**Robot vacuum cleaner: product brief**

**Who and why**
- For flats and small houses whose owners want floors swept daily without following the machine.
- Sold online by a home-appliance brand. It travels by parcel, and buyers return it if it arrives broken, gets stuck or clogs with hair.

**What it must do**
- Clean hard floors and low carpet, including the strip along a wall.
- Turn round in a narrow passage, meet furniture gently and never fall down stairs.
- Drive at 0.3 m/s.
- Hold at least 0.4 litre of dust, 0.15 kg.
- Run 2 hours on a charge; rated power 24 W at 14.8 V.
- Show the time, and start from the machine itself.

**Limits**
- Passes under furniture 90 mm off the floor.
- Body no more than 400 mm long and 400 mm wide.
- No more than 3.2 kg.

**Must work with the brand's accessories**
- Adapter: 19 V, 1 A, 5.5 × 2.1 mm plug.
- Dock: two contacts 72 mm apart that touch the underside about 55 mm behind the front.
- Remote, dock and virtual wall: infrared at 38 kHz, from any side.

**Care by the owner**
- Dust emptied without turning the machine over.
- Hair cleared from the main brush and any free-running wheel without tools.
- Battery changed with one screwdriver.

**Environment and standards**
- Dry rooms, fine dust, pet hair.
- Survives a 0.8 m drop in its carton.
- IEC 60335-2-2; battery to UN 38.3 for parcel transport.

**Volume and making**
- 50,000 a year.
- The maker is a plastics moulder that assembles small appliances. Its moulds take at most two side cores each, and final assembly is by hand with power screwdrivers.

# The design

**1. Loads to design for**

I plan for 2.8 kg, or 27.5 N. With the centre of mass an estimated 13 mm ahead of the wheel axle and the front roller 125 mm ahead, that roller carries 27.5 × 13/125 = 2.9 N and each drive wheel 12.3 N. A full bin raises a wheel to about 13.5 N. A collision at 0.3 m/s brings ½ × 2.8 × 0.3² = 0.126 J.

**2. A body that can always turn**

The body is a 350 mm circle with both drive wheels on its diameter, so it turns on the spot in a 359 mm circle, bumper included. A square front cleans corners better, but at the 400 mm limit its corners lie 283 mm from the centre and need a 566 mm passage. Side brushes reach the corners instead.

**3. Stacking under 90 mm**

The battery lies at the front, the main brush near the axle and the bin behind. Above the battery, whose bay ends at 32.2 mm, come the main board at 38 mm, the display board at 64.4 mm and the domed panel at 77.2 mm. Only the receiver's cap stands higher, at 82.8 mm.

**4. Wheels that follow the floor**

- Each 60 mm wheel hangs on a 54 mm arm that swings 27.5°, so it drops 54 × sin 27.5° = 25 mm. Fixed wheels would lose grip once the body rides up on something.
- The spring pulls with about 8.6 N at 29 mm from the pivot, which presses the tyre down with 8.6 × 29/54 = 4.6 N at the top of the swing. The spring shortens as the arm drops, and only about 2 N is left at the bottom. In normal running the robot's weight keeps the arm on its upper stop. At the end of the drop the arm presses a switch that halts the drives.
- At 0.3 m/s the wheel turns at 95 rpm. Three 12:48 stages give 64:1, so the 7,000 rpm motor runs at about 6,100. Two stages of 8:1 need a 96-tooth wheel 58 mm across; with its case it would touch the floor.
- The rated 0.15 N m gives 5 N of pull a wheel. That is 1.5 W from a 2.5 W motor. Current limiting holds the peak to 0.39 N m and protects the teeth.
- Acetal and nylon gears alternate, so that like never rubs on like. The wheel's journal runs in an 8 mm sintered bush.
- The motor lies on the pivot, so its wires barely move.

**5. A main brush with its motor out of the way**

The 148 mm roller turns 19 mm above the floor. A 27.7 mm motor in line with it would hang to 5 mm. It sits higher and further forward, and drives through a 3.5:1 gear and a 2:1 toothed belt. At 1,150 rpm and 0.045 N m the roller takes 5.4 W from a 6 W motor, which leaves only 0.6 W for gear and belt losses; if a load test shows that to be too little, the motor must be stronger. The drive end runs in a 688 ball bearing behind felt; the far end turns on a steel pin in an acetal bush. A ramp with a rubber blade leads dirt up to the bin.

**6. Side brushes for the wall**

Their axes lie 98 mm out and the bristles reach 80 mm, so they sweep 3 mm past the body's side. Three 12:42 stages turn them at 125 rpm. At 0.035 N m that is 0.46 W from a 0.7 W motor. The two middle gears are the same acetal piece, which saves a mould but lets acetal run on acetal; the wear there is to be tested.

**7. The fan travels with the bin**

A fan in the chassis would need a second air seal that closes at every refit. Inside the bin, only the inlet needs one, plus two sprung contacts for power. The price is that the bin can't be rinsed whole. The dust room is about 243 × 57 × 39 mm; less the filter and plus the depth of the mouth, that is 0.5 litre. A button on top releases the bin to the rear. Its lid opens once it is out.

**8. Walls and stairs**

- Seven infrared pairs behind a dark front window see walls, so the robot can slow down.
- The bumper moves 4 mm against about 1.4 to 2.9 N. Its springs take only 2.15 N × 4 mm = 9 mJ of the 126 mJ, so solid stops take the rest and not the switches.
- Four floor sensors look down at the front. The foremost are 18.6 mm ahead of the front roller's contact; a hard stop takes an estimated 16 mm, where the usual ramp of 1 m/s² would take 45 mm.

**9. Signals from every side**

The receiver sits at the highest point, under a 45° cone that mirrors level light down from all round. The clock and three touch keys lie under the closed top, so no key needs an opening.

**10. Power and wiring**

Four 18650 cells give 14.8 V × 3.5 Ah = 51.8 Wh. Cells of 2 Ah cost less, but their 29.6 Wh last only 29.6/24 = 1.2 hours at full power. The price is also a longer charge: at 0.8 A it takes at least 3.5/0.8 = 4.4 hours. Twenty-two plugs join the main board. Combs on the wheel housings and roller hood hold the wires of the fan, the wheel-drop switches, the power switch and the jack, and the top shell's wires have slack so that it can stand on its front edge while it is plugged in.

**11. Making 50,000 a year**

- Injection moulding for shells, housings and gears. Openings run out to the parting edge where they can; no mould needs more than two side cores.
- PC-ABS for the shells, flame-retardant (V0) for the chassis and door round the battery; glass-filled PBT for the arm lids under constant spring load; acetal and nylon for gears.
- Extruded profiles for the roller core and blades, which have one section throughout.
- Die-cut foam, felt and scraper; stamped contacts; coiled springs; a cold-headed caster stem.
- Bought: motors, battery, belt, bearing, bushes, pins, switches, jack, speaker, bristles, filter media, plugs and screws.

**Assembly**

1. Build wheel arms, side gearboxes, roller tray, caster, bin and top shell aside.
2. Fit floor sensors, charging plates, speaker, switch, jack and caster to the chassis.
3. Lower in the arms, then housings, springs and drop switches.
4. Fit side gearboxes, roller tray, hood and contacts.
5. Fit the bumper, its springs and switches, then the main board.
6. Slide in the bin, plug in the top shell and close it with six screws from below.
7. From below, fit battery, door, roller, brush guard and side brushes.

**Service**

The brush guard unclips by hand and the roller lifts out; the caster's roller pulls out with its axle. Two screws free the battery door, and one frees each side brush. A tyre change means taking the top off.

**Check against the brief**

- Height: met, 82.8 mm of 90 mm.
- Plan size: met, 350 × 354.5 mm with the bumper, within 400 × 400 mm. Turning bristles reach further, but bend.
- Mass: met if the pieces add up to the planned 2.8 kg, which has to be worked out; the limit is 3.2 kg.
- Dust: met, about 0.5 litre against 0.4; the bin is sized for 0.15 kg.
- Speed: met on paper, 0.3 m/s at 6,100 of the motor's 7,000 rpm.
- Run time: to be tested. At full power it is 51.8/24 = 2.2 hours, if tests confirm the 24 W; the 2 hours allow 51.8/2 = 25.9 W. At an estimated 13.5 W of everyday use it is 3.8 hours.
- Rated power, 24 W at 14.8 V: voltage met, power to be tested. All drives at their rated loads deliver 16 W at their shafts, and small motors may draw more than 24 W for that: with gears and electronics they would have to reach 16/24 = 67% efficiency. Otherwise better motors or lighter loads are needed.
- Wall strip: to be tested. The bristles reach 3 mm past the side, so the robot must follow the wall that closely. If its sensors can't hold that gap, the bristles must be longer.
- Turning in a passage: met, in a 359 mm circle.
- Gentle contact: light at first touch; the blow at the stops is to be tested.
- Stairs: to be tested, forward and in reverse. The margin is 2.6 mm, but at 0.3 m/s 9.4 mm would be lacking until the front roller has swung round after reversing, and nothing looks down behind, so in reverse only the wheel-drop switches help, too late to stop a fall. The controller must therefore let the robot back up only over floor just crossed, counted by the wheel encoders, and then crawl at 0.1 m/s until the roller has swung round: 16/3 = 5.3 mm fits the 6.6 mm left. This control isn't in the model yet. Tests must set the allowance for wheel slip and how far ahead the foremost sensors must aim, since they already sit at the chassis's edge.
- Low carpet and pick-up: to be tested. The side brush hubs end 3.3 mm above the floor and will meet thick rug edges first.
- Clock and keys: met, with 13.4 mm digits and three touch keys.
- Adapter and dock: met, with a 5.5 × 2.1 mm jack and plates 72 mm apart, 55.5 mm behind the front.
- Infrared from any side: to be tested. The receiver's mirror stands from 77.2 to 81 mm, clear of the domed top, which ends at 77.2 mm. With the lens 4 mm lower, the dome would rise 0.2 mm above it and shade it from dead level light from behind. The cap's 82.8 mm still pass under 90 mm.
- Emptying and battery care: met. The bin slides out with the robot upright, and two screws free the battery.
- Hair: met for the main brush. The front roller needs an estimated 30 N pull by hand, to be tested.
- Fine dust and pet hair: to be tested. Felts guard the roller's ends, but only narrow gaps the shafts of wheels and side brushes; if hair gets in, these need felts too.
- Carton drop, IEC 60335-2-2 and UN 38.3: to be tested. The carton and its padding must be designed first.
- Side cores and hand assembly: met.

**Stairs, run time and the blind spot behind**

The tests of these hold up the release, the stairs first: a falling robot can hurt someone.

design.py (build123d, millimetres) builds the pieces and their assembly, and ends with product, the parts list, where each made piece names the folder of its shop programs. Its other words: bodies: what moves as one, the first standing still; joins: how the copies of a body hold; joints: a tree, each at 0 in the pose drawn; stops: copies that meet at the end of a range; couples: gears, screws, belts and cables; followers: pushed along until they touch; rolls: how it runs on the floor; springs: their two ends; cables: drawn only; order: each copy with the way it comes from, and how far; show: about six seconds of the product at work; along: threaded on before the wire is fixed; bends: pressed aside as the other moves; limbs: a latch, tab or flap that bends as part of its piece; yearly: how many are made in a year; spec: the ratings, loads, sizes and flows of such a product; drives: what moves each axis; tools: tool points with their payload. Part 1 of 4:

FILE: design.py
"""Robot vacuum cleaner . The front is toward -y, the robot's left toward +x."""

import functools
import math

from build123d import *


# ---- Body
BODY_R = 175
HEIGHT = 82.8  # the receiver's mirror clears the dome
SEAM = 40  # the widest line, where the shells meet
FLOOR = 10  # underside of the chassis
WALL = 3.2
THIN = 2
DECK = FLOOR + WALL  # upper face of the chassis floor
RIM = SEAM - 0.2  # upper edge of the chassis
DRAFT = 0.6
BELLY_R, BELLY_Z = 50, 42  # arc of the lower side: radius, height of its centre
SIDE_R, SIDE_Z = 80, 38  # arc of the upper side
SHOULDER_R, SHOULDER_AT = 30, (145.5, 39.3)  # arc of the rear shoulder
CROWN, DOME_R = 77.2, 1300
FOOT_R, CREST_R, CREST = 152, 161.5, 73  # the raised rim
CREST_BLEND, PAD_BLEND = 2, 6
RAMP_Y, RAMP, RAMP_R = 80, 34, 16  # where the rim ends; slope and rounding of its ends
LIP_R, LIP_Z, LIP_ARC, LIP_TEETH = 166.6, 11.3, 60, 200  # toothed lip under the bumper

# ---- Top
PANEL_R, PANEL_T = 147.6, 3
DISPLAY_Y, DISPLAY_W = (-83, -38), (169, 173)  # front and rear edge
KEY_Y, KEY_PITCH, KEY_SIZE, KEY_BORDER = -2.5, 22.5, (14, 15), 1
KEYS = [(k * KEY_PITCH, KEY_Y) for k in (-1, 0, 1)]
RECEIVER_Y, RECEIVER_D, CAP_T, STEM_D = -152, 20, 1.8, 14
RECEIVER_Z, RECEIVER_PINS, MIRROR_R = CREST - 6, [(x, 0) for x in (-2.54, 0, 2.54)], 3.8
BAND_TOP, BAND_LOW, BAND_END = 62.5, 40.6, (-42, -30.5)  # infrared window; its end at top and bottom
BUTTON_Y, BUTTON_W, BUTTON_Z, BUTTON_TRAVEL = 126, (48, 57), 61, 3.5
DOT_PITCH, DOT_Y = 3.5, 141.3
BIN_W, BIN_R, BIN_TIP = 124, 153, 6  # black rear section: half width, inner radius, rounding of its tips

# ---- Screws: thread-forming 2.9, 2.2 and 2, as (boss, pilot, clearance)
BIG = (6, 2.4, 3.2)
SMALL = (4.8, 1.8, 2.5)
TINY = (4.4, 1.65, 2.1)
PIN_D, PIN_SEAT, PIN_RUN = 2, 1.97, 2.1  # gear pins ISO 2338
SIGNAL_D, POWER_D, BEND = 1, 1.3, 4  # wires of AWG 28 and 24; their bends' radius in diameters


def both(*spots):
    """Each spot on the left and on the right."""
    return [(side * x, y) for side in (1, -1) for x, y in spots]


def polar(r, angle):
    """A spot at that angle from straight ahead."""
    return r * math.sin(math.radians(angle)), -r * math.cos(math.radians(angle))


BODY_POSTS, POST_TOP = both((22, -150), (115, -80), (134, 80)), 40.5
BAND_LUGS = both(polar(163, 28.5), polar(163, 64))
STRIP_R, STRIP_ARC, STRIP_Z, STRIP_STEP = (156, 167), 61, 50, 19  # proximity strip
STRIP_PADS = [(2 * k - 9, -157.35) for k in range(10)]
STRIP_SCREWS = both(polar(161.5, STRIP_STEP / 2), polar(161.5, STRIP_STEP * 2.5))
BOARD_T = 1.6
DISPLAY_BOARD, DISPLAY_Z = (-52, 52, -88, 6), 64.4
DISPLAY_SCREWS = both((46, -76), (46, -14))
DISPLAY_MID = sum(DISPLAY_Y) / 2
MASK_SIZE, MASK_T, MASK_PEGS = (72, 43), 3, both((33, 0))
DIGIT_X, DIGIT_W, DIGIT_H = (24, 7, -3, -16, -26), 6.4, 12
TOUCH_D, TOUCH_L = 9, 7.5
DISPLAY_PADS = [(19 + 2 * k, -24) for k in range(6)]  # where its wires are soldered in

# ---- Wheels
TRACK, WHEEL_D, WHEEL_W, HUB_D, TREADS = 240, 60, 16, 53, 24
AXLE_Z = WHEEL_D / 2
WHEEL_M, WHEEL_TEETH = 0.6, (12, 48)  # three such stages: 64 to 1
WHEEL_STEP = WHEEL_M * sum(WHEEL_TEETH) / 2
ARM = 3 * WHEEL_STEP
PIVOT_Y, CASE_X, CASE_H, LID_T = -ARM, 129.5, 15.2, 1.8
CASE_R, NOSE_R, SLEEVE_D, STUB_D = 17.8, 14.5, 28.6, 8
CASE_SCREWS = [(-12, 0), (2.5 * WHEEL_STEP, 15.3), (2.5 * WHEEL_STEP, -15.3)]
WHEEL_HEX = 6.6
DROP = 27.5  # swing of the arm: the wheel drops 25
LUG_W, LUG_T, LUG_EYE = 8, 3, 29
FLAG_FACE, FLAG_R, FLAG_W = -0.6, 28.5, 5  # the lug's flange, which presses the drop switch; it stands ahead of the eye, clear of the spring's hook
LUG_X = CASE_X + CASE_H + LID_T - LUG_T / 2
WELL = (108, 151, -72, 35)  # outside of a wheel well
HOUSING_TOP, HOUSING_LUG, DROP_SWITCH_Z = 51.3, 3, 52.6
HOUSING_SCREWS = [(103.4, -28), (103.4, 26), (155.6, -10)]
SPRING_POST_Y, SUSPENSION_D = 4, 6
SUSPENSION_L = SPRING_POST_Y - PIVOT_Y - LUG_W / 2  # its hooks reach 5 further, through the eye and round the post
WHEEL_MOTOR = (24.4, 30.8, 6.4, 17, 3, 2)  # 370 can: diameter, length, boss, screw pitch, thread, and how far a screw may enter
MOTOR_SCREW_L, MOTOR_SEAT = 4, 2.2  # the short screws of the 370 and 500 cans carry a locking patch, and clamp so much wall
COMB_X, COMB_PITCH, PORT_WIRES_Y, PORT_WIRES_Z, DROP_WIRES_Z = 120, 2.4, 25.5, 55, 60.5  # wires are pressed into combs on the housings
ENCODER_D, ENCODER_Z, ENCODER_TABS, ENCODER_PADS = 24, -33.8, both((9, 0)), [(2 * k - 4, 9.4) for k in range(5)]

# ---- Caster
CASTER_Y, TRAIL, CASTER_D, CASTER_W = -131, 6, 20, 14
CASTER_WELL_D, CASTER_ROOF, CASTER_TOP, CASTER_STEM = 40, 27, 36, 4
FORK_Z, FORK_SKIRT = 22, 13  # undersides of the fork's plate and skirt
AXLE_SEAT, AXLE_MOUTH = 2.9, 2.6  # the axle snaps in from below, and pulls out with the roller to be cleaned
AXLE_SLIT, SLIT_TOP = 1.2, 20.5  # a slit ahead of the seat's crown lets each cheek's rear jaw spring

# ---- Side brushes
SIDE_AT, SIDE_AIM, BRUSH_R = (98, -92), 218, 80  # the tips sweep 3 past the body's side
SIDE_M, SIDE_TEETH = 0.5, (12, 42)  # three such stages: 43 to 1
SIDE_STEP = SIDE_M * sum(SIDE_TEETH) / 2
SIDE_Z0, SIDE_H, SIDE_CASE_R, SIDE_WALL = 17, 13.4, 13.3, 1.6
SIDE_LUGS = [(18, 17.5), (18, -17.5)]
SIDE_MOTOR, SIDE_TABS = (32, 19.5, 6.4, 17, 2.5, 2), 12  # 500 can
COLLAR_D, SQUARE, BRUSH_SEAT = 20, 5.4, 8
TUFT_D, TUFT_AT, TUFT_TILT, SOCKET_L = 3, (6, 7.2), 8, 9  # a tuft's root, and how it slopes toward the floor

# ---- Main roller
ROLLER_Y, ROLLER_Z, ROLLER_R, ROLLER_L, CORE_D, CORE_BORE = 12, 19, 18.8, 148, 20, 7.6
CAP_FLANGE = 2.5
CHANNEL = (-93, 80, -11, 35.4)  # outside of the roller's channel; its rear wall is the bulkhead
BULKHEAD_Y = 33
OUTLET_W, SILL = 55, 22
HOOD_SCREWS = [(-60, -15.6), (32, -15.6), (-97.6, 12)]
BUSH_X, BUSH_W, BUSH_T = -85, 10, 7
IDLE_PIN, IDLE_BOSS = (3, 16), 6.4
CLASPS, CLASP_R, CLASP_Z, CLASP_T, CLASP_W = both((18, -17.25)), 3.75, 19, 1.5, 10  # the guard's hairpin clasps
HOOKS = both((45, BULKHEAD_Y - 0.3))
GUARD_Z, GUARD_END, HOOK_L = FLOOR - THIN, 37, 1.3
SCOOP_Y, SCOOP_Z, SCOOP_SLOPE = 23, 5, 45  # the ramp under the roller: where its line meets the floor, and where its rigid lip ends
FAN_WIRES_Y, FAN_WIRES_Z, HOOD_COMB_X = 13, 57, 42
TRAY_X, TRAY_H = 80.3, 15.6
ROLLER_M, ROLLER_TEETH, PULLEY_TEETH = 0.6, (12, 42), (12, 24)  # 3.5 to 1, then 2 to 1
BELT_PITCH, BELT_W, BELT_Z = 2, 6, 8  # round-tooth belt 2 mm, 110 long
BELT_SPAN = 36.8 + 0.15  # its own centres, and what takes up the bearings' play and draws it taut
ROLLER_MOTOR, ROLLER_MOTOR_AT, ROLLER_TABS = (27.7, 37.8, 10, 16, 2.5, 3.3), (-37, 17), 9  # 385 can
TRAY_SCREWS = [(-22, -1.2), (-46.5, 9.5), (-3.5, 20)]
TRAY_LUGS = [(-56.5, 11), (15.5, 0)]  # across, and height of the underside, from the roller's axis
TRAY_LUG_X = 4.5

# ---- Bumper
NOSE_OUT, NOSE_Z, NOSE_ARC, BUMPER_W, BUMPER_TRAVEL = 4.5, (29, 36), 61.5, 155, 4
BUMPER_R, BUMPER_Z, BUMPER_SILL = 174.6, (28.9, 39.2), 28.6
FLANGE_R = 166
GUIDE_X, GUIDE_Y, GUIDE_PLAY = 146, (-84, -77), 0.45  # each end slides on a rib inside it
BARBS = (-125, -62, 0, 62, 125)
BUMPER_POSTS, SLEEVE_OD = both((38, -152)), 7
BUMPER_SPRING_X, BUMPER_SPRING_Z, BUMPER_SPRING_Y, BUMPER_SPRING_D = 9, 34.1, (-170, -155), 6
BUMP_SWITCH, BUMP_SWITCH_Z, SWITCH_PITCH, SWITCH_T = (107, -112), 31.4, 6.5, 5.8
SWITCH_HOLES = both((SWITCH_PITCH / 2, 0))
COMMON, MAKES, BREAKS = [(x, -4.6) for x in (-5.08, 0, 5.08)]  # its terminals
LEVER_AT, LEVER_L, LEVER_LIFT, LEVER_PRESS = (-5.4, 5.3), 12.8, 12.5, 13.1  # it trips 6.8 +-1.5 from its holes, and is pressed to 5.3

# ---- Under the covers
BAY, BAY_TOP = (-37.3, 37.3, -106, -37.1), 32.2  # four 18650 cells
PLUG_BAY = (-9, 9, BAY[3] - 4, BAY[3] + 6.5)  # the pack's plug comes out with it
DOOR_SCREWS, DOOR_PADS, DOOR_PAD = both((42.2, -71.5)), [(0, -83.5), (0, -60.5)], (64, 18, 2.5)
MAIN_BOARD, MAIN_Z = (-80, 80, -100, -41), 38
MAIN_SCREWS, MAIN_RESTS = both((75, -46), (46, -95)), both((24, -90), (32, -52))
PLATES, PLATE_SIZE, PLATE_T, PLATE_Z, PLATE_SEAT = both((36, -124)), (20, 15), 0.8, 9.2, 18
PLATE_SCREW = -PLATE_SIZE[1] / 2 - 4.2
CLIFF_R, CLIFF_ANGLES, CLIFF_Z, CLIFF_SCREWS, CLIFF_EYES = 156, (23, 53, -23, -53), 18, both((11.5, 0)), both((4.5, 0))
CLIFF_LENS, CLIFF_PADS = (7.4, 9, 1.2), [(x, 7) for x in (-3, -1, 1, 3)]  # lamp and eye have a well and a lens each
SPEAKER_AT, SPEAKER_D, SPEAKER_H, SPEAKER_AIM, SPEAKER_SCREWS = (-70, -68), 28, 5, -45, both((19.5, 0))
PORT_X, PORT_Y, PORT_Z, PORT_TOP, SWITCH_Y, JACK_Y = -150, (42, 74), 23.5, 33, 49.5, 65

# ---- Dust bin
BIN_Y, BIN_Z, BIN_ROOF, BIN_WALL, PARTITION_Y = 37.6, DECK + 0.05, 57.5, 2.5, 97
BIN_PLAY = 0.8  # at each side, and above
BIN_SCREWS = both((114, 50), (90, 112))
MOUTH = (-88, 88, 50, PARTITION_Y)
HINGE_Y, HINGE_Z, HINGE_X, HINGE_SEAT, HINGE_RUN, KNUCKLE_R, LID_OPEN = 42.3, 59.9, 30, 1.98, 2.2, 2.2, 100
LID_Z, SEAL_Z, SEAL_T = 58.9, 56.9, 3
SNAP_X, SNAP_Y, SNAP_T, SNAP_H, SNAP_W, SNAP_NOSE = 96.1, (68, 84), 2, 4, 4, 0.9  # the lid's spring arms: outer face, root and tip; their noses
SNAP_BEND = 5  # how far the arms can give
RUNNERS = (-84, -44, 0, 44, 84)  # ribs of the top shell that shut a lid left ajar
FILTER_W, FILTER_T, FILTER_Y = 60, 9, PARTITION_Y - 2.1
FLAP_Y = BIN_Y + BIN_WALL + 1.9
CONTACT_X, CONTACT_W, PAD_SCREW_Y, LEAF_SCREW_Y, LEAF_Z = 70, 8, 42, 22.2, 48
BUTTON_POSTS, BUTTON_SPRING_Y, COLLAR_Z, COLLAR_TOP, BUTTON_SEAT = both((17, 139)), 139, 49, 62, 65
CATCH_Y = BUTTON_Y - 4.5
FAN_Y, FAN_Z, IMPELLER_D, BLADES = 134, (28.4, SEAM), 54, 9
NOZZLE, NOZZLE_END = (10, 38), 161
FAN_LUGS = [(-30, 17), (-24.5, -26.5), (43.3, 0)]
FAN_MOTOR = (28, 11, 6.4, 16, 2, 3.3)  # flat brushless motor
VENT_X, VENT_Z = [NOZZLE[0] + 2.25 + 4.7 * k for k in range(6)], 23


# ---- Sketches and features

def rect(x0, x1, y0, y1, r=0):
    with BuildSketch() as s:
        with Locations(((x0 + x1) / 2, (y0 + y1) / 2)):
            RectangleRounded(abs(x1 - x0), abs(y1 - y0), r) if r else Rectangle(abs(x1 - x0), abs(y1 - y0))
    return s.sketch


def centred(size, more=0, r=0):
    return rect(-size[0] / 2 - more, size[0] / 2 + more, -size[1] / 2 - more, size[1] / 2 + more, r)


def grown(sizes, by):
    x0, x1, y0, y1 = sizes
    return x0 - by, x1 + by, y0 - by, y1 + by


def disc(d, at=(0, 0)):
    with BuildSketch() as s:
        with Locations(at):
            Circle(d / 2)
    return s.sketch


def outline(*points):
    with BuildSketch() as s:
        with BuildLine():
            Polyline(*points, close=True)
        make_face()
    return s.sketch


def hull(*circles):
    """The taut outline round circles (x, y, r), given anticlockwise."""
    ways = [math.atan2(b[1] - a[1], b[0] - a[0]) - math.acos((a[2] - b[2]) / math.dist(a[:2], b[:2])) for a, b in zip(circles, circles[1:] + circles[:1])]
    on = lambda c, way: (c[0] + c[2] * math.cos(way), c[1] + c[2] * math.sin(way))
    with BuildSketch() as s:
        with BuildLine():
            for k, c in enumerate(circles):
                ThreePointArc(on(c, ways[k - 1]), on(c, ways[k - 1] + (ways[k] - ways[k - 1]) % math.tau / 2), on(c, ways[k]))
                Line(on(c, ways[k]), on(circles[(k + 1) % len(circles)], ways[k]))
        make_face()
    return s.sketch


def each(sketch, places):
    """Copies of a sketch at spots or locations."""
    return [sketch.moved(p if isinstance(p, Location) else Location(p)) for p in places]


def faces_of(sketches):
    return [f for s in (sketches if isinstance(sketches, list) else [sketches]) for f in s.faces()]


def drafted(sketches, z0, z1, draft=DRAFT):
    """Sketches drawn from z0 to z1; they narrow toward z1, or widen with a negative draft."""
    solids, way = [], math.copysign(1, z1 - z0)
    for face in faces_of(sketches):
        solid = Solid.extrude(face.moved(Location((0, 0, z0))), (0, 0, z1 - z0))
        if draft:
            sides = [f for f in solid.faces() if abs(f.normal_at().Z) < 0.5]
            solid = solid.draft(sides, Plane((0, 0, z0), z_dir=(0, 0, way)), draft)
        solids.append(solid)
    return solids


def across(sketches, x0, x1):
    """Sketches in (y, z), drawn along x."""
    return [Solid.extrude(Plane.YZ.offset(x0) * f, (x1 - x0, 0, 0)) for f in faces_of(sketches)]


def along(sketches, y0, y1):
    """Sketches in (x, z), drawn along y."""
    return [Solid.extrude(Plane.XZ.offset(-y0) * f, (0, y1 - y0, 0)) for f in faces_of(sketches)]


def turned(sketch):
    """A section in (r, z), revolved about z; its seam lies at the rear."""
    return Solid.revolve(Plane.YZ * sketch.face(), 360, Axis.Z)


def rods(spots, d, z0, z1, draft=DRAFT):
    return drafted(each(disc(d), spots), z0, z1, draft)


def pad(sketches, z0, z1, draft=DRAFT):
    add(drafted(sketches, z0, z1, draft))


def pocket(sketches, z0, z1, draft=DRAFT):
    add(drafted(sketches, z0, z1, draft), mode=Mode.SUBTRACT)


def posts(spots, d, z0, z1, draft=DRAFT):
    add(rods(spots, d, z0, z1, draft))


def holes(spots, d, z0, z1, draft=0):
    add(rods(spots, d, z0, z1, draft), mode=Mode.SUBTRACT)


def bosses(*sets):
    """Screw bosses, cored from their top, with a lead-in. Each set: spots, screw, root, top, depth of the hole."""
    add([boss for spots, screw, root, top, _ in sets for boss in rods(spots, screw[0], top, root, -DRAFT)])
    pilot = lambda r, depth: turned(outline((0, 0), (r + 0.3, 0), (r, -0.45), (r - depth * math.tan(math.radians(DRAFT)), -depth), (0, -depth)))
    add([Pos(x, y, top) * pilot(screw[1] / 2, depth) for spots, screw, _, top, depth in sets for x, y in spots], mode=Mode.SUBTRACT)


def comb(x, wires, d, root, level):
    """A rib across wires that run along x at that level, with a slot that grips each."""
    top = level + 1.5
    pad(rect(x - 0.7, x + 0.7, min(wires) - d / 2 - 1.3, max(wires) + d / 2 + 1.3), top, root, -DRAFT)
    pocket([rect(x - 2, x + 2, y - d / 2 - 0.02, y + d / 2 + 0.02) for y in wires], level - d / 2 - 0.1, top, -DRAFT)


def flat_bore(d):
    """A motor shaft's section, with its flat."""
    with BuildSketch() as s:
        Circle(d / 2)
        with Locations((-0.4, 0)):
            Rectangle(d, d + 1, mode=Mode.INTERSECT)
    return s.sketch


def square(size):
    return rect(-size / 2, size / 2, -size / 2, size / 2, 0.6)


def hexagon(across_flats):
    with BuildSketch() as s:
        RegularPolygon(across_flats / 2, 6, major_radius=False)
    return s.sketch


@functools.cache
def gear(module, teeth):
    """Involute teeth, 20 degrees, the first on +x. Pinions are shifted out and wheels in."""
    shift, backlash, angle = 0.3 if teeth < 17 else -0.3, 0.07, math.radians(20)
    pitch = module * teeth / 2
    addendum, dedendum = (0.95, 1.3) if teeth < 17 else (1.05, 1.2)
    base, tip, root = pitch * math.cos(angle), pitch + module * (addendum + shift), pitch - module * (dedendum - shift)
    involute = lambda a: math.tan(a) - a
    half = lambda r: (math.pi / 2 + 2 * shift * math.tan(angle) - backlash) / teeth + involute(angle) - involute(math.acos(min(base / r, 1)))
    start, edges = max(base, root), []
    for k in range(teeth):
        at = lambda r, side, n=k: (r * math.cos(n * math.tau / teeth + side * half(r)), r * math.sin(n * math.tau / teeth + side * half(r)))
        edges += [Edge.make_three_point_arc(*(at(r, side) for r in (start, (start + tip) / 2, tip))) for side in (-1, 1)]
        edges += [Edge.make_line(at(tip, -1), at(tip, 1)), Edge.make_line(at(root, 1), at(root, -1, k + 1))]
        if root < start:
            edges += [Edge.make_line(at(root, side), at(start, side)) for side in (-1, 1)]
    return Face(Wire(edges))


def meshed(turn, driver, follower, toward):
    """The turn of a gear that lies in that direction from one at the given turn."""
    return toward + 180 + 180 / follower - (turn - toward) * driver / follower


def gear_wheel(module, teeth, z0, z1, hub_d):
    """A toothed rim on a thinner web."""
    pad(gear(module, teeth), z0, z1, 0)
    web = disc(module * teeth - 6).cut(disc(hub_d))
    pocket(web, z0, z0 + 0.7, 10)
    pocket(web, z1, z1 - 0.7, 10)


def pulley(teeth):
    """A pulley's section for the 2 mm round-tooth belt."""
    r = teeth * BELT_PITCH / math.tau - 0.25
    with BuildSketch() as s:
        Circle(r)
        with PolarLocations(r - 0.15, teeth):
            Circle(0.6, mode=Mode.SUBTRACT)
    return s.sketch


def bent_strip(legs, bends, thickness, radius, width):
    """Strip that starts flat on z = 0 toward +y: straight legs, with bends (positive: up) between them."""
    point, way, solids = Vector(0, thickness / 2), 0, []
    with BuildSketch() as section:
        for leg, bend in zip(legs, [*bends, 0]):
            ahead, left = Vector(1, 0).rotate(Axis.Z, way), Vector(0, 1).rotate(Axis.Z, way)
            half = left * thickness / 2
            add(outline(point - half, point - half + ahead * leg, point + half + ahead * leg, point + half))
            point += ahead * leg
            if bend:
                centre = point + left * math.copysign(radius + thickness / 2, bend)
                swing = lambda p, share: centre + (p - centre).rotate(Axis.Z, bend * share)
                with BuildLine():
                    for p in (point - half, point + half):
                        ThreePointArc(p, swing(p, 0.5), swing(p, 1))
                    for share in (0, 1):
                        Line(swing(point - half, share), swing(point + half, share))
                make_face()
                point, way = swing(point, 1), way + bend
    return across(section.sketch, -width / 2, width / 2)


# ---- The skin

def dome_z(r, under=0):
    return CROWN - under - DOME_R + math.sqrt(DOME_R**2 - r**2)


def side_r(z, under=0):
    return BODY_R - SIDE_R + math.sqrt((SIDE_R - under) ** 2 - (z - SIDE_Z) ** 2)


def belly_r(z, under=0):
    return BODY_R - BELLY_R + math.sqrt((BELLY_R - under) ** 2 - (z - BELLY_Z) ** 2)


def under_dome(under, reach=160):
    """All that lies so far below the top's dome."""
    with BuildSketch() as section:
        with BuildLine():
            ThreePointArc(*[(r, dome_z(r, under)) for r in (0, reach / 2, reach)])
            Polyline((reach, dome_z(reach, under)), (reach, SEAM), (0, SEAM), (0, dome_z(0, under)))
        make_face()
    return turned(section.sketch)


def receiver_pad(under):
    """The plateau that the rim throws round the receiver."""
    nose = hull((0, RECEIVER_Y + 1.8, 15 - under / 2), (0, RECEIVER_Y - 39, 41.5 - under / 2))
    return drafted(nose, CREST - under, 61, -38)[0] & drafted(disc(2 * CREST_R + 3), 60, 80, 0)[0]


@functools.cache
def upper_skin(under=0):
    """The body above the seam; with under, the room inside a wall of that thickness."""
    crest, sunk = CREST - under, (PANEL_T + under - 0.3) * bool(under)
    edge = PANEL_R + under if under else FOOT_R
    step = [(edge + 0.8, dome_z(FOOT_R, under)), (FOOT_R + under / 4, dome_z(FOOT_R, under))] if under else []
    low = SEAM - bool(under)
    with BuildSketch() as section:
        with BuildLine():
            ThreePointArc(*[(r, dome_z(r, sunk)) for r in (0, edge / 2, edge)])
            Polyline((edge, dome_z(edge, sunk)), *step, (CREST_R + under / 4, crest), (side_r(crest, under), crest))
            ThreePointArc(*[(side_r(z, under), z) for z in (crest, 56, low)])
            Polyline((side_r(low, under), low), (0, low), (0, dome_z(0, sunk)))
        make_face()
        fillet(section.vertices().group_by(Axis.X)[-2], 0.8)
    r, (x, z) = SHOULDER_R - under, SHOULDER_AT
    with BuildSketch() as beyond_shoulder:
        with BuildLine():
            ThreePointArc((x, z + r), (x + r * 0.6, z + r * 0.8), (x + r, z))
            Polyline((x + r, z), (190, z), (190, 85), (x, 85), (x, z + r))
        make_face()
    start, run = RAMP_Y - under / math.sin(math.radians(RAMP)), 1 / math.tan(math.radians(RAMP))
    brow = (start - 0.05 * run, CREST + 0.05) if not under else (start - 7 * run, CREST + 7)
    with BuildSketch() as side:
        add(outline((40, CREST + 9), (40, brow[1]), brow, (start + 31 * run, CREST - 31), (200, CREST - 31), (200, CREST + 9)))
        fillet(side.vertices().sort_by_distance((*brow, 0))[0], RAMP_R)
    behind_ramp = across(side.sketch, -200, 200)[0]
    return (turned(section.sketch) - (turned(beyond_shoulder.sketch) & behind_ramp)) + receiver_pad(under)


@functools.cache
def lower_skin(under=0, low=FLOOR, high=RIM):
    """The body below the seam, between two heights."""
    with BuildSketch() as section:
        with BuildLine():
            ThreePointArc(*[(belly_r(z, under), z) for z in (low, 25, high)])
            Polyline((belly_r(high, under), high), (0, high), (0, low), (belly_r(low, under), low))
        make_face()
    return turned(section.sketch)


def rear_skin(under=0):
    """The rear shoulder, as a body of revolution."""
    r, (x, z), low = SHOULDER_R - under, SHOULDER_AT, SEAM - bool(under)
    with BuildSketch() as section:
        with BuildLine():
            ThreePointArc((x, z + r), (x + r * 0.6, z + r * 0.8), (side_r(47, under), 47))
            ThreePointArc(*[(side_r(h, under), h) for h in (47, 43, low)])
            Polyline((side_r(low, under), low), (0, low), (0, z + r), (x, z + r))
        make_face()
    return turned(section.sketch)


def band_room(gap=0):
    """What the infrared window takes from the top shell."""
    top, (high, low) = BAND_TOP - gap, (y - gap for y in BAND_END)
    with BuildSketch() as side:
        add(outline((-200, SEAM - 1), (low + 0.5, SEAM - 1), (high, top), (-200, top)))
        fillet(side.vertices().sort_by_distance((high, top, 0))[0], 8)
    return across(side.sketch, -200, 200)[0]


def shoulder_plan(gap=0, half=None):
    """The black rear section from above."""
    half = half or BIN_W + gap
    with BuildSketch() as plan:
        add(rect(-half, half, 60, 200))
        Circle(BIN_R - gap, mode=Mode.SUBTRACT)
        fillet(plan.vertices().group_by(Axis.Y)[0], BIN_TIP + gap)
    return plan.sketch


def button_plan(gap=0):
    """The button from above, run out to the rear."""
    front, rear = (w / 2 + gap for w in BUTTON_W)
    with BuildSketch() as plan:
        with BuildLine():
            ThreePointArc((-front, BUTTON_Y + 4 - gap), (0, BUTTON_Y - gap), (front, BUTTON_Y + 4 - gap))
            Polyline((front, BUTTON_Y + 4 - gap), (rear + 2, 159), (-rear - 2, 159), (-front, BUTTON_Y + 4 - gap))
        make_face()
        fillet(plan.vertices().group_by(Axis.Y)[0], 5 + gap)
    return plan.sketch


def panel_plan(gap=0):
    with BuildSketch() as plan:
        add(disc(2 * (PANEL_R + gap)))
        add(disc(2 * (22 - gap), (0, RECEIVER_Y - 1.2)), mode=Mode.SUBTRACT)
        add(button_plan(4 - gap), mode=Mode.SUBTRACT)
        corners = plan.vertices().filter_by(lambda v: abs(math.hypot(v.X, v.Y) - PANEL_R - gap) < 0.01 and abs(v.X) < 50)
        fillet(corners.filter_by(lambda v: v.Y < 0), 6 + gap)
        fillet(plan.vertices().group_by(Axis.Y)[-1], 2.5 + gap)
    return plan.sketch


def display_plan(gap=0):
    (front, rear), (narrow, wide) = DISPLAY_Y, (w / 2 + gap for w in DISPLAY_W)
    with BuildSketch() as plan:
        add(outline((-narrow, front - gap), (narrow, front - gap), (wide, rear + gap), (-wide, rear + gap)))
        fillet(plan.vertices(), 1.5 + gap)
    return plan.sketch


def bin_cutout():
    """What the bin and its button take from the top shell."""
    with BuildSketch() as plan:
        add(shoulder_plan(0.3, BIN_W + BIN_PLAY))
        add(button_plan(0.2))
    return drafted(plan.sketch, SEAM, 80, -DRAFT)[0]


# ---- Top shell and what it carries

def make_top_shell():
    with BuildPart() as shell:
        add(upper_skin())
        fillet(shell.edges().filter_by(GeomType.HYPERBOLA).filter_by(lambda e: e.center().Y < 0), PAD_BLEND)  # the receiver's plateau flows into the rim
        fillet([e for e in shell.edges() if all(abs((e @ t).Z - CREST) < 0.001 and math.hypot((e @ t).X, (e @ t).Y) < CREST_R + 0.1 for t in (0, 0.5, 1))], CREST_BLEND)
        add(upper_skin(WALL), mode=Mode.SUBTRACT)
        add(drafted(panel_plan(0.2), 60, 80, 0)[0] - under_dome(PANEL_T + 0.05), mode=Mode.SUBTRACT)
        add(band_room(), mode=Mode.SUBTRACT)
        add(bin_cutout(), mode=Mode.SUBTRACT)
        # the way of the bin's hinge and catches, bosses and ribs
        pocket(rect(-SNAP_X - 5, SNAP_X + 5, 100, 160), BIN_ROOF, HINGE_Z + 2.5 + BIN_PLAY)
        inside = rods(BODY_POSTS, BIG[0], POST_TOP, 80, -DRAFT)
        inside += rods(BAND_LUGS, SMALL[0], BAND_TOP - 0.2, 80, -DRAFT)
        inside += rods(STRIP_SCREWS, SMALL[0], STRIP_Z + BOARD_T, 80, -DRAFT)
        inside += rods(DISPLAY_SCREWS, SMALL[0], DISPLAY_Z + BOARD_T, 80, -DRAFT)
        inside += drafted(each(rect(-0.6, 0.6, 0, 50), both((107, 40))), BIN_ROOF + BIN_PLAY, 80, -DRAFT)  # hold the bin down
        inside += drafted(rect(-12, 12, CATCH_Y, CATCH_Y + 1.8), 63.5, 80, -DRAFT)  # the latch catches here
        inside += drafted([rect(-104, 104, y, y + 1.8) for y in (14, 52, 90)] + [rect(x - 0.9, x + 0.9, -108, 108) for x in (-62, 62)], 64.2, 80, -DRAFT)
        low = LID_Z + THIN + BIN_PLAY
        runner = outline((46, low), (102, low), (111, low + 3.4), (111.2, 80), (45.8, 80))
        inside += [across(runner, x - 2, x + 2)[0] & drafted(rect(x - 0.8, x + 0.8, 40, 120), low - 1, 80, -DRAFT)[0] for x in RUNNERS]
        add([s for solid in inside for s in (solid & upper_skin(WALL - 0.8)).solids()])
        holes(BODY_POSTS, BIG[1], POST_TOP, POST_TOP + 22, DRAFT)
        holes(BAND_LUGS, SMALL[1], BAND_TOP - 0.2, CREST - WALL, DRAFT)
        holes(STRIP_SCREWS, SMALL[1], STRIP_Z + BOARD_T, STRIP_Z + 17, DRAFT)
        holes(DISPLAY_SCREWS, SMALL[1], DISPLAY_Z, 80)
        pocket(each(centred(MASK_SIZE, 0.4, 2), [(0, DISPLAY_MID)]), 65, 80, 0)
        holes(KEYS, TOUCH_D + 2, 65, 80)
        holes([(0, RECEIVER_Y)], STEM_D + 0.1, 65, 80)
    return shell.part


def make_top_panel():
    with BuildPart() as panel:
        pad(panel_plan(), 60, 80, 0)
        add(under_dome(0), mode=Mode.INTERSECT)
        add(under_dome(PANEL_T), mode=Mode.SUBTRACT)
        pocket(display_plan(0.1), 60, 80, 0)
        border = centred(KEY_SIZE, r=2).cut(centred(KEY_SIZE, -KEY_BORDER, 2 - KEY_BORDER))
        add([groove - under_dome(0.5) for groove in drafted(each(border, KEYS), 76.5, 78, -12)], mode=Mode.SUBTRACT)  # a groove marks each touch key
        posts(KEYS, TOUCH_D + 1, DISPLAY_Z + BOARD_T + TOUCH_L, CROWN - 2, 0)  # seats of the touch springs
    return panel.part


def make_display_window():
    with BuildPart() as window:
        pad(display_plan(), 60, 80, 0)
        add(under_dome(0), mode=Mode.INTERSECT)
        add(under_dome(PANEL_T), mode=Mode.SUBTRACT)
    return window.part


def band_skin(under, low):
    with BuildSketch() as section:
        with BuildLine():
            ThreePointArc(*[(side_r(z, under), z) for z in (low, 52, 66)])
            Polyline((side_r(66, under), 66), (0, 66), (0, low), (side_r(low, under), low))
        make_face()
    return turned(section.sketch)


def make_sensor_window():
    top = BAND_TOP - 0.2
    with BuildPart() as window:
        add(band_skin(0, BAND_LOW))
        add(band_skin(WALL, SEAM), mode=Mode.SUBTRACT)
        add(band_room(0.2), mode=Mode.INTERSECT)
        lugs = [hull((x, y, 3.6), (x * 1.04, y * 1.04, 3.6)) for x, y in BAND_LUGS]
        add([lug & band_skin(1, SEAM) for lug in drafted(lugs, top - THIN, top, 0)])
        holes(BAND_LUGS, SMALL[2], top - THIN, top)
    return window.part


def make_receiver_lens():
    r, top, foot = RECEIVER_D / 2, HEIGHT - CAP_T - CREST, RECEIVER_Z - CREST - 0.5
    belly = top - MIRROR_R - 0.2
    with BuildPart() as lens:
        with BuildSketch(Plane.XZ):
            # the hollow cone of 45 degrees in its top mirrors level light from all sides down, through its belly, onto the receiver
            with BuildLine():
                RadiusArc((0, belly - 1.2), (MIRROR_R, belly), -6.6)
                Polyline((MIRROR_R, belly), (5.38, belly), (5.7, foot), (STEM_D / 2 - 0.3, foot), (STEM_D / 2, -2.4), (STEM_D / 2, 0), (r - 0.3, 0), (r - 0.4, top), (MIRROR_R, top), (0, top - MIRROR_R), (0, belly - 1.2))
            make_face()
        revolve(axis=Axis.Z)
    return lens.part


def make_receiver_cap():
    with BuildPart() as cap:
        Cylinder(RECEIVER_D / 2, CAP_T, align=(Align.CENTER, Align.CENTER, Align.MIN))
        fillet(cap.edges().sort_by(Axis.Z)[-1], 0.6)
        posts([(0, 0)], 2 * MIRROR_R - 0.1, 0, -0.4, 45)  # centres it in the lens
    return cap.part


def display_lamps():
    """Each lamp of the display from the window's middle: x, y, and the width and height of its slot."""
    lamps = []
    for x in DIGIT_X:
        lamps += [(x, y * DIGIT_H / 2, 3, 1.4) for y in (-1, 0, 1)]
        lamps += [(x + u * DIGIT_W / 2, y * DIGIT_H / 4, 1.4, 3) for u in (-1, 1) for y in (-1, 1)]
    lamps += [(15.5, 0, 3, 1.4), (-9.5, -2.5, 1.4, 2.2), (-9.5, 2.5, 1.4, 2.2)]  # dash and colon
    lamps += [(6.2 * k, -16, 3.8, 4.4) for k in range(-4, 5)]  # weekdays between two clock signs
    return lamps + [(9.6 * (k - 2.5), 15.5, 6, 4.4) for k in range(6)]  # status signs


def make_light_mask():
    with BuildPart() as mask:
        with BuildSketch():
            RectangleRounded(*MASK_SIZE, 2)
            add([rect(x - w / 2, x + w / 2, y - h / 2, y + h / 2) for x, y, w, h in display_lamps()], mode=Mode.SUBTRACT)
        extrude(amount=MASK_T)
        posts(MASK_PEGS, 1.9, 0, -2.4, 0)
    return mask.part


def make_diffuser():
    with BuildPart() as film:
        with BuildSketch():
            RectangleRounded(*MASK_SIZE, 2)
        extrude(amount=0.5)
    return film.part


def make_display_board():
    with BuildPart() as board:
        pad(rect(*DISPLAY_BOARD, 4), 0, BOARD_T, 0)
        holes(DISPLAY_SCREWS, SMALL[2], 0, BOARD_T)
        holes([(x, DISPLAY_MID + y) for x, y in MASK_PEGS], 2, 0, BOARD_T)
    return board.part


def make_proximity_board():
    with BuildPart() as board:
        with BuildSketch():
            with BuildLine():
                for r in STRIP_R:
                    ThreePointArc(polar(r, -STRIP_ARC), polar(r, 0), polar(r, STRIP_ARC))
                for end in (-STRIP_ARC, STRIP_ARC):
                    Line(*(polar(r, end) for r in STRIP_R))
            make_face()
        extrude(amount=BOARD_T, dir=(0, 0, 1))
        holes(STRIP_SCREWS, SMALL[2], 0, BOARD_T)
    return board.part


def coil(outer, wire, length):
    with BuildPart() as spring:
        with BuildSketch():
            Circle(outer / 2)
            Circle(outer / 2 - wire, mode=Mode.SUBTRACT)
        extrude(amount=length)
    return spring.part


# Coil springs, drawn as tubes: outside diameter, wire, fitted length, free length, active coils
TOUCH_SPRING = (TOUCH_D, 0.4, TOUCH_L, 10, 3)
SUSPENSION_SPRING = (SUSPENSION_D, 0.7, SUSPENSION_L, 38, 40)  # 8.6 N hook to hook: a tyre slips before its pull lifts the body
BUMPER_SPRING = (BUMPER_SPRING_D, 0.4, BUMPER_SPRING_Y[1] - BUMPER_SPRING_Y[0], 19, 8)
BUTTON_SPRING = (7, 0.6, BUTTON_SEAT - COLLAR_Z - THIN, 18, 6)


def make_touch_spring():
    return coil(*TOUCH_SPRING[:3])


def make_suspension_spring():
    return coil(*SUSPENSION_SPRING[:3])


def make_bumper_spring():
    return coil(*BUMPER_SPRING[:3])


def make_button_spring():
    return coil(*BUTTON_SPRING[:3])


# ---- Chassis

def side_place(side):
    """A side brush drive: its origin on the brush's axis at floor level, x toward the motor."""
    return Location((side * SIDE_AT[0], SIDE_AT[1], 0), (0, 0, SIDE_AIM if side > 0 else 180 - SIDE_AIM))


def spots_at(places, spots):
    return [tuple((place * Pos(x, y)).position)[:2] for place in places for x, y in spots]


CLIFFS = [Location(polar(CLIFF_R, a), a) for a in CLIFF_ANGLES]
CLIFF_WELLS = [place * Pos(*eye) for place in CLIFFS for eye in CLIFF_EYES]
SIDES = [side_place(side) for side in (1, -1)]
SPEAKER = Location(SPEAKER_AT, SPEAKER_AIM)
BUMP_SCREWS = both(*spots_at([Location(BUMP_SWITCH)], SWITCH_HOLES))
TRAY_FEET = [((TRAY_X + TRAY_LUG_X, ROLLER_Y + y), ROLLER_Z + z) for y, z in TRAY_LUGS]
GUSSETS = [(WELL[1] - 0.5, y) for y in (-36, -22, 4, 20)] + [(BIN_W + 2, y) for y in (90, 99)]  # tie the side wall to the wells and the bay


def bumper_notch():
    lean = 20 * math.tan(math.radians(DRAFT))
    w = BUMPER_W + GUIDE_PLAY + 0.4
    return along(outline((-w, BUMPER_SILL), (w, BUMPER_SILL), (w + lean, BUMPER_SILL + 20), (-w - lean, BUMPER_SILL + 20)), -200, -55)[0]


def bin_bay():
    half = BIN_W + BIN_PLAY - 0.3  # its walls lean like the bin's
    return drafted(rect(-half, half, CHANNEL[3], 200), DECK, 50, -DRAFT)[0]


def port_niche(wall=0):
    """The recess for the switch and the charging jack, open downward."""
    return drafted(rect(-190, PORT_X + wall, PORT_Y[0] - wall, PORT_Y[1] + wall, 2 + wall), FLOOR, PORT_TOP + wall)[0]


def port_holes(x0):
    """Cut-out 13.5 x 8.5 of the rocker switch, and the hole for the jack's M8 thread."""
    return across([rect(SWITCH_Y - 4.25, SWITCH_Y + 4.25, PORT_Z - 6.75, PORT_Z + 6.75), disc(8.3, (JACK_Y, PORT_Z))], x0, PORT_X + 3)


def door_plan(gap=0):
    with BuildSketch() as plan:
        add([rect(*grown(BAY, gap), 2), rect(*grown(PLUG_BAY, gap), 1.5)])
        add(hull(*[(x, y, 4.5 + gap) for x, y in DOOR_SCREWS]))
    return plan.sketch


def well_plan(side, inset=0):
    x0, x1, y0, y1 = grown(WELL, -inset)
    with BuildSketch() as plan:
        add(rect(side * x0, side * x1, y0, y1))
        fillet(plan.vertices().sort_by_distance((side * x1, y0, 0))[0], 7 - inset)
    return plan.sketch


def pivot_seats(side):
    """The arm turns on the narrow end of its motor sleeve, with 0.4 of play, and on the stub of its lid."""
    at = (PIVOT_Y, AXLE_Z)
    return across(disc(SLEEVE_D, at), side * (WELL[0] - 0.5), side * (WELL[0] + 4)) + across(disc(STUB_D + 0.4, at), side * (WELL[1] - 4), side * (WELL[1] + 0.5))


def roller_opening():
    return drafted(rect(CHANNEL[0] + THIN, CHANNEL[1] - THIN, CHANNEL[2] + THIN, BULKHEAD_Y - 0.15), FLOOR, SEAM + 1, -DRAFT)


def shaft_way():
    return across(disc(9, (ROLLER_Y, ROLLER_Z)), CHANNEL[1] - 3, CHANNEL[1] + 1)


def bumper_stop(x, y):
    """A rib from a boss to the bumper's flange. A knock on a corner ends here, and not on the switch."""
    face, top, root = BUMPER_TRAVEL + 0.15 - math.sqrt(FLANGE_R**2 - (abs(x) + 0.9) ** 2), BUMPER_Z[0] + THIN, DECK - 0.5
    side = outline((face - 0.2, root), (y, root), (y, top - 4), (y - 4.5, top - 4), (y - 6, top), (face, top))
    return across(side, x - 2, x + 2)[0] & drafted(rect(x - 0.9, x + 0.9, -150, 0), top + 1, FLOOR, -DRAFT)[0]

def make_chassis():
    root, sides = DECK - 0.5, (1, -1)
    with BuildPart() as chassis:
        add(lower_skin())
        add([lower_skin(WALL, DECK, SEAM + 1), bumper_notch()], mode=Mode.SUBTRACT)

        # walls of the bin's bay, the wheel wells, the port and the roller's channel
        walls = drafted([rect(side * (BIN_W - 1), side * (BIN_W + 3.2), CHANNEL[3] - 1, 140) for side in sides], root, RIM)
        walls += drafted([well_plan(side) for side in sides], AXLE_Z, root, -DRAFT) + [port_niche(THIN)]
        add([wall & lower_skin(1, FLOOR + 1, SEAM + 1) for wall in walls])
        pad(rect(-WELL[0] - 1, WELL[0] + 1, BULKHEAD_Y - 0.3, CHANNEL[3] + 1), root, SEAM)
        pad(rect(*CHANNEL[:3], BULKHEAD_Y + 1), ROLLER_Z, root, -DRAFT)
        add([bin_bay(), port_niche(), *roller_opening()], mode=Mode.SUBTRACT)
        pocket([rect(side * (WELL[0] - 0.4), side * (WELL[1] + 1), 0, WELL[3] + 1.5) for side in sides], AXLE_Z, 50, -DRAFT)
        pocket([well_plan(side, THIN) for side in sides], AXLE_Z, DECK)
        pocket(rect(-OUTLET_W, OUTLET_W, BULKHEAD_Y - 2, CHANNEL[3] + 2), SILL, 50, -DRAFT)
        add(pivot_seats(1) + pivot_seats(-1) + port_holes(PORT_X - 1) + shaft_way(), mode=Mode.SUBTRACT)

        # battery box, caster well, and seats of the side drives, cliff sensors and speaker
        add([
            *drafted([rect(*grown(BAY, 2.2), 4), rect(*grown(PLUG_BAY, 2.2), 3)], root, BAY_TOP + THIN),
            *drafted(hull(*[(x, y, 6.8) for x, y in DOOR_SCREWS]), root, FLOOR + 2 * THIN, 0),
            *rods(DOOR_SCREWS, BIG[0] + 0.4, root, 21),
            *rods([(0, CASTER_Y)], CASTER_WELL_D + 4.4, root, CASTER_ROOF + 2.2),
            *rods([(0, CASTER_Y)], 8.4, CASTER_ROOF, CASTER_TOP),
            *rods(both(SIDE_AT), COLLAR_D + 2.4, root, SIDE_Z0),
            *drafted(each(rect(3 * SIDE_STEP - 0.7, 3 * SIDE_STEP + 0.7, -8, 8), SIDES), root, SIDE_Z0),
            *drafted(each(centred((2 * CLIFF_EYES[0][0] + CLIFF_LENS[0], CLIFF_LENS[1]), 1.1, 1), CLIFFS), root, CLIFF_Z),
            *drafted(disc(SPEAKER_D + 3.2, SPEAKER_AT).cut(disc(SPEAKER_D + 0.3, SPEAKER_AT)), root, DECK + 2.5, 0),
            *rods(BODY_POSTS, 10.6, root, POST_TOP + 1.5),
        ])
        add([
            *drafted(door_plan(), FLOOR, FLOOR + THIN, 0),
            *drafted([rect(*BAY, 1), rect(*PLUG_BAY, 1)], FLOOR + THIN, BAY_TOP),
            *rods([(0, CASTER_Y)], CASTER_WELL_D, FLOOR, CASTER_ROOF),
            *rods(both(SIDE_AT), COLLAR_D, FLOOR, SIDE_Z0, -DRAFT),
            *drafted(each(centred(CLIFF_LENS, -0.6, 1), CLIFF_WELLS), FLOOR + CLIFF_LENS[2], CLIFF_Z, -DRAFT),
            *drafted(each(centred(CLIFF_LENS, 0.1, 1), CLIFF_WELLS), FLOOR, FLOOR + CLIFF_LENS[2], 0),
            *rods(BODY_POSTS, 7.2, FLOOR, POST_TOP - WALL),
            *rods(BODY_POSTS, BIG[0] + 0.2, POST_TOP, POST_TOP + 2, -12),  # pilots of the top shell's bosses
        ], mode=Mode.SUBTRACT)

        # ribs: spring seats, switch stands, the bumper's corner stops and guides, and ties of the bosses
        seat, seats = BUMPER_SPRING_Y[1], both((BUMPER_SPRING_X, 0))
        tower = outline((-4.6, seat - 4), (-3.3, seat - 4), (-3.3, seat), (3.3, seat), (3.3, seat - 4), (4.6, seat - 4), (4.6, seat + 1.4), (-4.6, seat + 1.4))
        guides = drafted([rect(side * (GUIDE_X - 1.8), side * GUIDE_X, GUIDE_Y[0], WELL[2] - 0.7) for side in sides], BUMPER_Z[0] + THIN + 0.6, root, -DRAFT)
        guides += drafted([rect(side * (GUIDE_X - 6), side * (GUIDE_X - 1), y - 0.7, y + 0.7) for side in sides for y in GUIDE_Y[1:]], BUMPER_SILL, root, -DRAFT)
        guides += drafted([rect(side * (GUIDE_X - 1.6), side * (GUIDE_X - 0.2), WELL[2] - 2, WELL[2] + 1) for side in sides], BUMPER_SILL, root, -DRAFT)
        ties = [rect(side * x, side * (x + math.copysign(5.5, TRACK / 2 - x)), y - 0.6, y + 0.6) for side in sides for x, y in HOUSING_SCREWS]
        add([
            *drafted(each(tower, seats), BUMPER_SPRING_Z + 3.4, root, -DRAFT),
            *drafted(each(rect(-0.6, 0.6, seat - 3.6, seat + 0.5), seats), BUMPER_SPRING_Z - BUMPER_SPRING_D / 2 - 0.1, root, -DRAFT),
            *drafted(each(rect(-6.5, 6.5, -0.6, 0.6), BUMPER_POSTS) + each(rect(-0.9, 0.9, -7, 10.5), BUMPER_POSTS), BUMPER_SILL, root, -DRAFT),
            *[bumper_stop(x, y) for x, y in both(spots_at(SIDES, SIDE_LUGS)[0])],
            *[rib & lower_skin(1, FLOOR + 1, SEAM + 1) for rib in guides],
            *drafted(each(rect(-3, 3, -0.6, 0.6), both(BUMP_SWITCH)), BUMP_SWITCH_Z - 1, root, -DRAFT),
            *drafted(ties, AXLE_Z - 2, root, -DRAFT),
            *drafted([rect(x - 0.9, x + 0.9, -112, CHANNEL[2] + 0.5) for x in (46, -46)] + [rect(x * (BAY[1] + 1), x * MAIN_SCREWS[0][0], -46.9, -45.1) for x in sides], 18.5, root, -DRAFT),
            *[rib & lower_skin(1, FLOOR + 1, SEAM + 1) for rib in drafted([rect(x * x0, x * 180, y - 0.9, y + 0.9) for x in sides for x0, y in GUSSETS], BUMPER_SILL - 1, root, -DRAFT)],
            *rods(MAIN_RESTS, 3, BAY_TOP + 1, MAIN_Z),
        ])
        bosses(
            (both(*HOUSING_SCREWS), BIG, root, AXLE_Z, 17),
            (HOOD_SCREWS, SMALL, root, ROLLER_Z, 6.5),
            (MAIN_SCREWS, BIG, root, MAIN_Z, 24),
            (BUMPER_POSTS, BIG, root, BUMPER_SILL, 16),
            (BUMP_SCREWS, TINY, root, BUMP_SWITCH_Z, 8),
            (spots_at(SIDES, SIDE_LUGS), BIG, root, SIDE_Z0 + SIDE_H - THIN, 16),
            (spots_at(CLIFFS, CLIFF_SCREWS), SMALL, root, CLIFF_Z, 6),
            ([(x, y + PLATE_SCREW) for x, y in PLATES], SMALL, root, PLATE_SEAT, 6.8),
            (spots_at([SPEAKER], SPEAKER_SCREWS), SMALL, root, DECK + SPEAKER_H, 5.6),
            *[([spot], SMALL, root, top, top - DECK) for spot, top in TRAY_FEET],
        )

        # openings in the floor and in the battery box
        openings = [rect(side * (WELL[0] + 2.5), side * (WELL[1] - 2.5), PIVOT_Y - 6, WELL[3] - 2.5, 2) for side in sides]
        openings += [rect(TRAY_X - 0.1, TRAY_X + TRAY_H + 3, ROLLER_Y - 19, ROLLER_Y + 11.5, 1)]
        openings += each(centred(PLATE_SIZE, 0.3), PLATES) + each(rect(-CLASP_W / 2 - 0.5, CLASP_W / 2 + 0.5, -CLASP_R - 0.1, CLASP_R + 0.3), CLASPS)
        openings += [SPEAKER * rect(x - 1.5, x + 1.5, -long, long, 1.4) for x, long in ((-9, 6), (-4.5, 10.5), (0, 12), (4.5, 10.5), (9, 6))]  # its grille
        louvres = [rect(x - 1.2, x + 1.2, y, y + 22, 1) for x in range(-28, 29, 8) for y in (-98, -70)] + [rect(PLUG_BAY[0] + 1, PLUG_BAY[1] - 1, BAY[3], PLUG_BAY[3] - 0.8, 1)]
        add([
            *drafted(openings, FLOOR, DECK, 0),
            *drafted(louvres, BAY_TOP, BAY_TOP + THIN, 0),
            *rods(DOOR_SCREWS, SMALL[1], FLOOR, 19, 0),
            *rods([(0, CASTER_Y)], CASTER_STEM + 0.2, CASTER_ROOF, CASTER_TOP, 0),
            *rods(BODY_POSTS, BIG[2], POST_TOP - WALL, POST_TOP, 0),
        ], mode=Mode.SUBTRACT)

        teeth = [polar(LIP_R - 0.6 * (k % 2), LIP_ARC * (k / LIP_TEETH - 1)) for k in range(2 * LIP_TEETH + 1)]
        with BuildSketch(Plane.XY.offset(LIP_Z)):
            with BuildLine():
                Polyline(polar(LIP_R - 2.4, -LIP_ARC), *teeth, polar(LIP_R - 2.4, LIP_ARC))
                ThreePointArc(*[polar(LIP_R - 2.4, a) for a in (LIP_ARC, 0, -LIP_ARC)])
            make_face()
        extrude(amount=3.3, dir=(0, 0, 1))
    return chassis.part


def make_battery_door():
    with BuildPart() as door:
        pad(door_plan(-0.25), 0, THIN, 0)
        holes(DOOR_SCREWS, SMALL[2], 0, THIN)
        pad([rect(-32, 32, y - 0.6, y + 0.6) for y in (-95, -72, -49)], THIN, THIN + 1.2, 0)
    return door.part


def make_battery_pad():
    with BuildPart() as cushion:
        pad(centred(DOOR_PAD, r=2), 0, DOOR_PAD[2], 0)
    return cushion.part


PLATE_BEND = 0.8
PLATE_LEGS = (7.5, PLATE_SEAT - PLATE_Z - PLATE_T - 2 * PLATE_BEND, PLATE_SIZE[1] - 2 * (PLATE_BEND + PLATE_T), 6)
PLATE_STRIP = (PLATE_LEGS, (-90, 90, 90), PLATE_T, PLATE_BEND, PLATE_SIZE[0])
PLATE_START = -PLATE_SIZE[1] / 2 - PLATE_BEND - PLATE_LEGS[0]
PLATE_HOLE = PLATE_SCREW - PLATE_START


def make_charging_plate():
    with BuildPart() as plate:
        add(bent_strip(*PLATE_STRIP))
        holes([(0, PLATE_HOLE)], SMALL[2], 0, PLATE_T)
    return plate.part


def make_cliff_lens():
    with BuildPart() as lens:
        with BuildSketch():
            RectangleRounded(*CLIFF_LENS[:2], 1)
        extrude(amount=CLIFF_LENS[2])
        posts([(0, 0)], 5.6, CLIFF_LENS[2], CLIFF_LENS[2] + 0.6, 65)
    return lens.part


CLIFF_BOARD = (-14.5, 14.5, -5.5, 8.5)


def make_cliff_board():
    with BuildPart() as board:
        pad(rect(*CLIFF_BOARD, 2), 0, BOARD_T, 0)
        holes(CLIFF_SCREWS, SMALL[2], 0, BOARD_T)
    return board.part


def make_main_board():
    with BuildPart() as board:
        pad(rect(*MAIN_BOARD, 4), 0, BOARD_T, 0)
        holes(MAIN_SCREWS, BIG[2], 0, BOARD_T)
    return board.part


def make_speaker_holder():
    with BuildPart() as holder:
        pad([hull(*[(x, y, 3.6) for x, y in SPEAKER_SCREWS]), disc(17)], THIN, 0, 2)
        pad(disc(16.2).cut(disc(13.8)), 0, -1.5, 2)
        holes(SPEAKER_SCREWS, SMALL[2], 0, THIN)
    return holder.part


# ---- Bumper

BARB_Z = sum(NOSE_Z) / 2 + 0.4
FINGER_X = BUMP_SWITCH[0] - LEVER_AT[0] - LEVER_L + 0.9
FINGER_Y = BUMP_SWITCH[1] - LEVER_AT[1] - 0.15 - LEVER_L * math.sin(math.radians(LEVER_LIFT - LEVER_PRESS)) - BUMPER_TRAVEL


def barb_windows(y0):
    return [along(rect(x - 2.6, x + 2.6, BARB_Z - 1.4, BARB_Z + 1.4), y0, -math.sqrt((BUMPER_R - WALL - 0.5) ** 2 - (abs(x) + 2.6) ** 2))[0] for x in BARBS]


def make_bumper():
    low, high = BUMPER_Z
    with BuildPart() as bumper:
        pad(disc(2 * BUMPER_R), low, high)
        # flange, slotted tabs, guide shoes, spring seats and switch fingers
        pocket(disc(2 * (BUMPER_R - WALL)), low + THIN, high, -DRAFT)
        with BuildSketch(Plane.XY.offset(low)):
            Circle(BUMPER_R - WALL)
            add(rect(-134, 134, -200, 0), mode=Mode.SUBTRACT)
            Circle(FLANGE_R)
        extrude(amount=THIN, mode=Mode.SUBTRACT)
        shoes = [rect(side * (GUIDE_X + GUIDE_PLAY), side * BUMPER_W, GUIDE_Y[0] - 8, GUIDE_Y[1]).face() & disc(2 * BUMPER_R - 2).face() for side in (1, -1)]
        pad(shoes, low, low + THIN, 0)  # a slanting knock bears on the near one, where friction can't wedge the slide
        add(drafted(rect(-BUMPER_W, BUMPER_W, -200, -60), low, high), mode=Mode.INTERSECT)
        pad([hull((x, y, 7), (x, y - 9.5, 7)) for x, y in BUMPER_POSTS], low, low + THIN, 0)
        r = SLEEVE_OD / 2 + 0.15
        pocket([hull((x, y - 0.15, r), (x, y - BUMPER_TRAVEL + 0.15, r)) for x, y in BUMPER_POSTS], low, low + THIN, 0)
        seat = BUMPER_SPRING_Y[0]
        for x in (BUMPER_SPRING_X, -BUMPER_SPRING_X):
            pad([rect(x + u - 0.6, x + u + 0.6, seat - 3, seat + 3.4) for u in (-3.9, 3.9)], high - 1.5, low + 1, -DRAFT)
            pad([rect(x + u - 0.6, x + u + 0.6, seat - 3, seat) for u in (-1.2, 1.2)], high - 1.5, low + 1, -DRAFT)
        front, rear = FINGER_Y - 3.3, FINGER_Y - 1.9
        finger = [(0.7, FINGER_Y), (-0.7, FINGER_Y), (-0.7, front), (math.sqrt((BUMPER_R - 1.5) ** 2 - front**2) - FINGER_X, front), (math.sqrt((BUMPER_R - 1.5) ** 2 - rear**2) - FINGER_X, rear), (0.7, rear)]
        pad([outline(*[(side * (FINGER_X + x), y) for x, y in finger]) for side in (1, -1)], high - 2, low, -DRAFT)  # they give once the lever has bottomed
        add(barb_windows(-200), mode=Mode.SUBTRACT)
    return bumper.part


def make_bumper_strip():
    low, high = NOSE_Z
    nose = BODY_R + NOSE_OUT
    with BuildPart() as strip:
        with BuildSketch() as section:
            add(outline((BUMPER_R, low), (nose, low + 0.6), (nose, high - 0.6), (BUMPER_R, high)))
            fillet(section.vertices().group_by(Axis.X)[-1], 2.6)
        add(turned(section.sketch))
        with BuildSketch(mode=Mode.PRIVATE) as plan:
            Circle(nose + 0.3)
            add(outline((0, 0), polar(300, -NOSE_ARC), polar(300, 0), polar(300, NOSE_ARC)), mode=Mode.INTERSECT)
            fillet(plan.vertices().group_by(Axis.Y)[0], 3.5)
        add(drafted(plan.sketch, low - 1, high + 1, 0), mode=Mode.INTERSECT)
        # barbs
        necks = disc(2 * BUMPER_R + 2).cut(disc(2 * (BUMPER_R - WALL - 2)))
        heads = disc(2 * (BUMPER_R - WALL - 0.05)).cut(disc(2 * (BUMPER_R - WALL - 2)))
        for x in BARBS:
            pad(necks.face() & rect(x - 2.5, x + 2.5, -200, 0).face(), BARB_Z - 1.3, BARB_Z + 1.3, 0)
            pad(heads.face() & rect(x - 3.1, x + 3.1, -200, 0).face(), BARB_Z - 1.3, BARB_Z + 1.3, 0)
    return strip.part


SLEEVE_H = BUMPER_Z[0] + THIN + 0.3 - BUMPER_SILL


def make_bumper_sleeve():
    with BuildPart() as sleeve:
        posts([(0, 0)], SLEEVE_OD, 0, SLEEVE_H, 0)
        chamfer(sleeve.edges().sort_by(Axis.Z)[0], 0.3)
        posts([(0, 0)], 11, SLEEVE_H, SLEEVE_H + 1.5, 0)
        holes([(0, 0)], BIG[2], 0, SLEEVE_H + 1.5)
    return sleeve.part


# ---- Wheel arms. Their own frame: origin on the motor's face, x along the arm, z outward.

ORIGIN = [(0, 0)]
ARM_PINS = [(WHEEL_STEP, 0), (2 * WHEEL_STEP, 0)]
ARM_LEVELS = ((2.6, 5.6), (11.1, 14.6), (6.1, 10.1))  # where the three stages run
END_PLAY = 0.15


def motor_holes(motor):
    return [(0, side * motor[3] / 2) for side in (1, -1)]


def case_plan(inset=0):
    with BuildSketch() as plan:
        add(hull((0, 0, NOSE_R - inset), (WHEEL_STEP, 0, CASE_R - inset)))
        add(hull((WHEEL_STEP, 0, CASE_R - inset), (ARM, 0, CASE_R - inset)))
    return plan.sketch
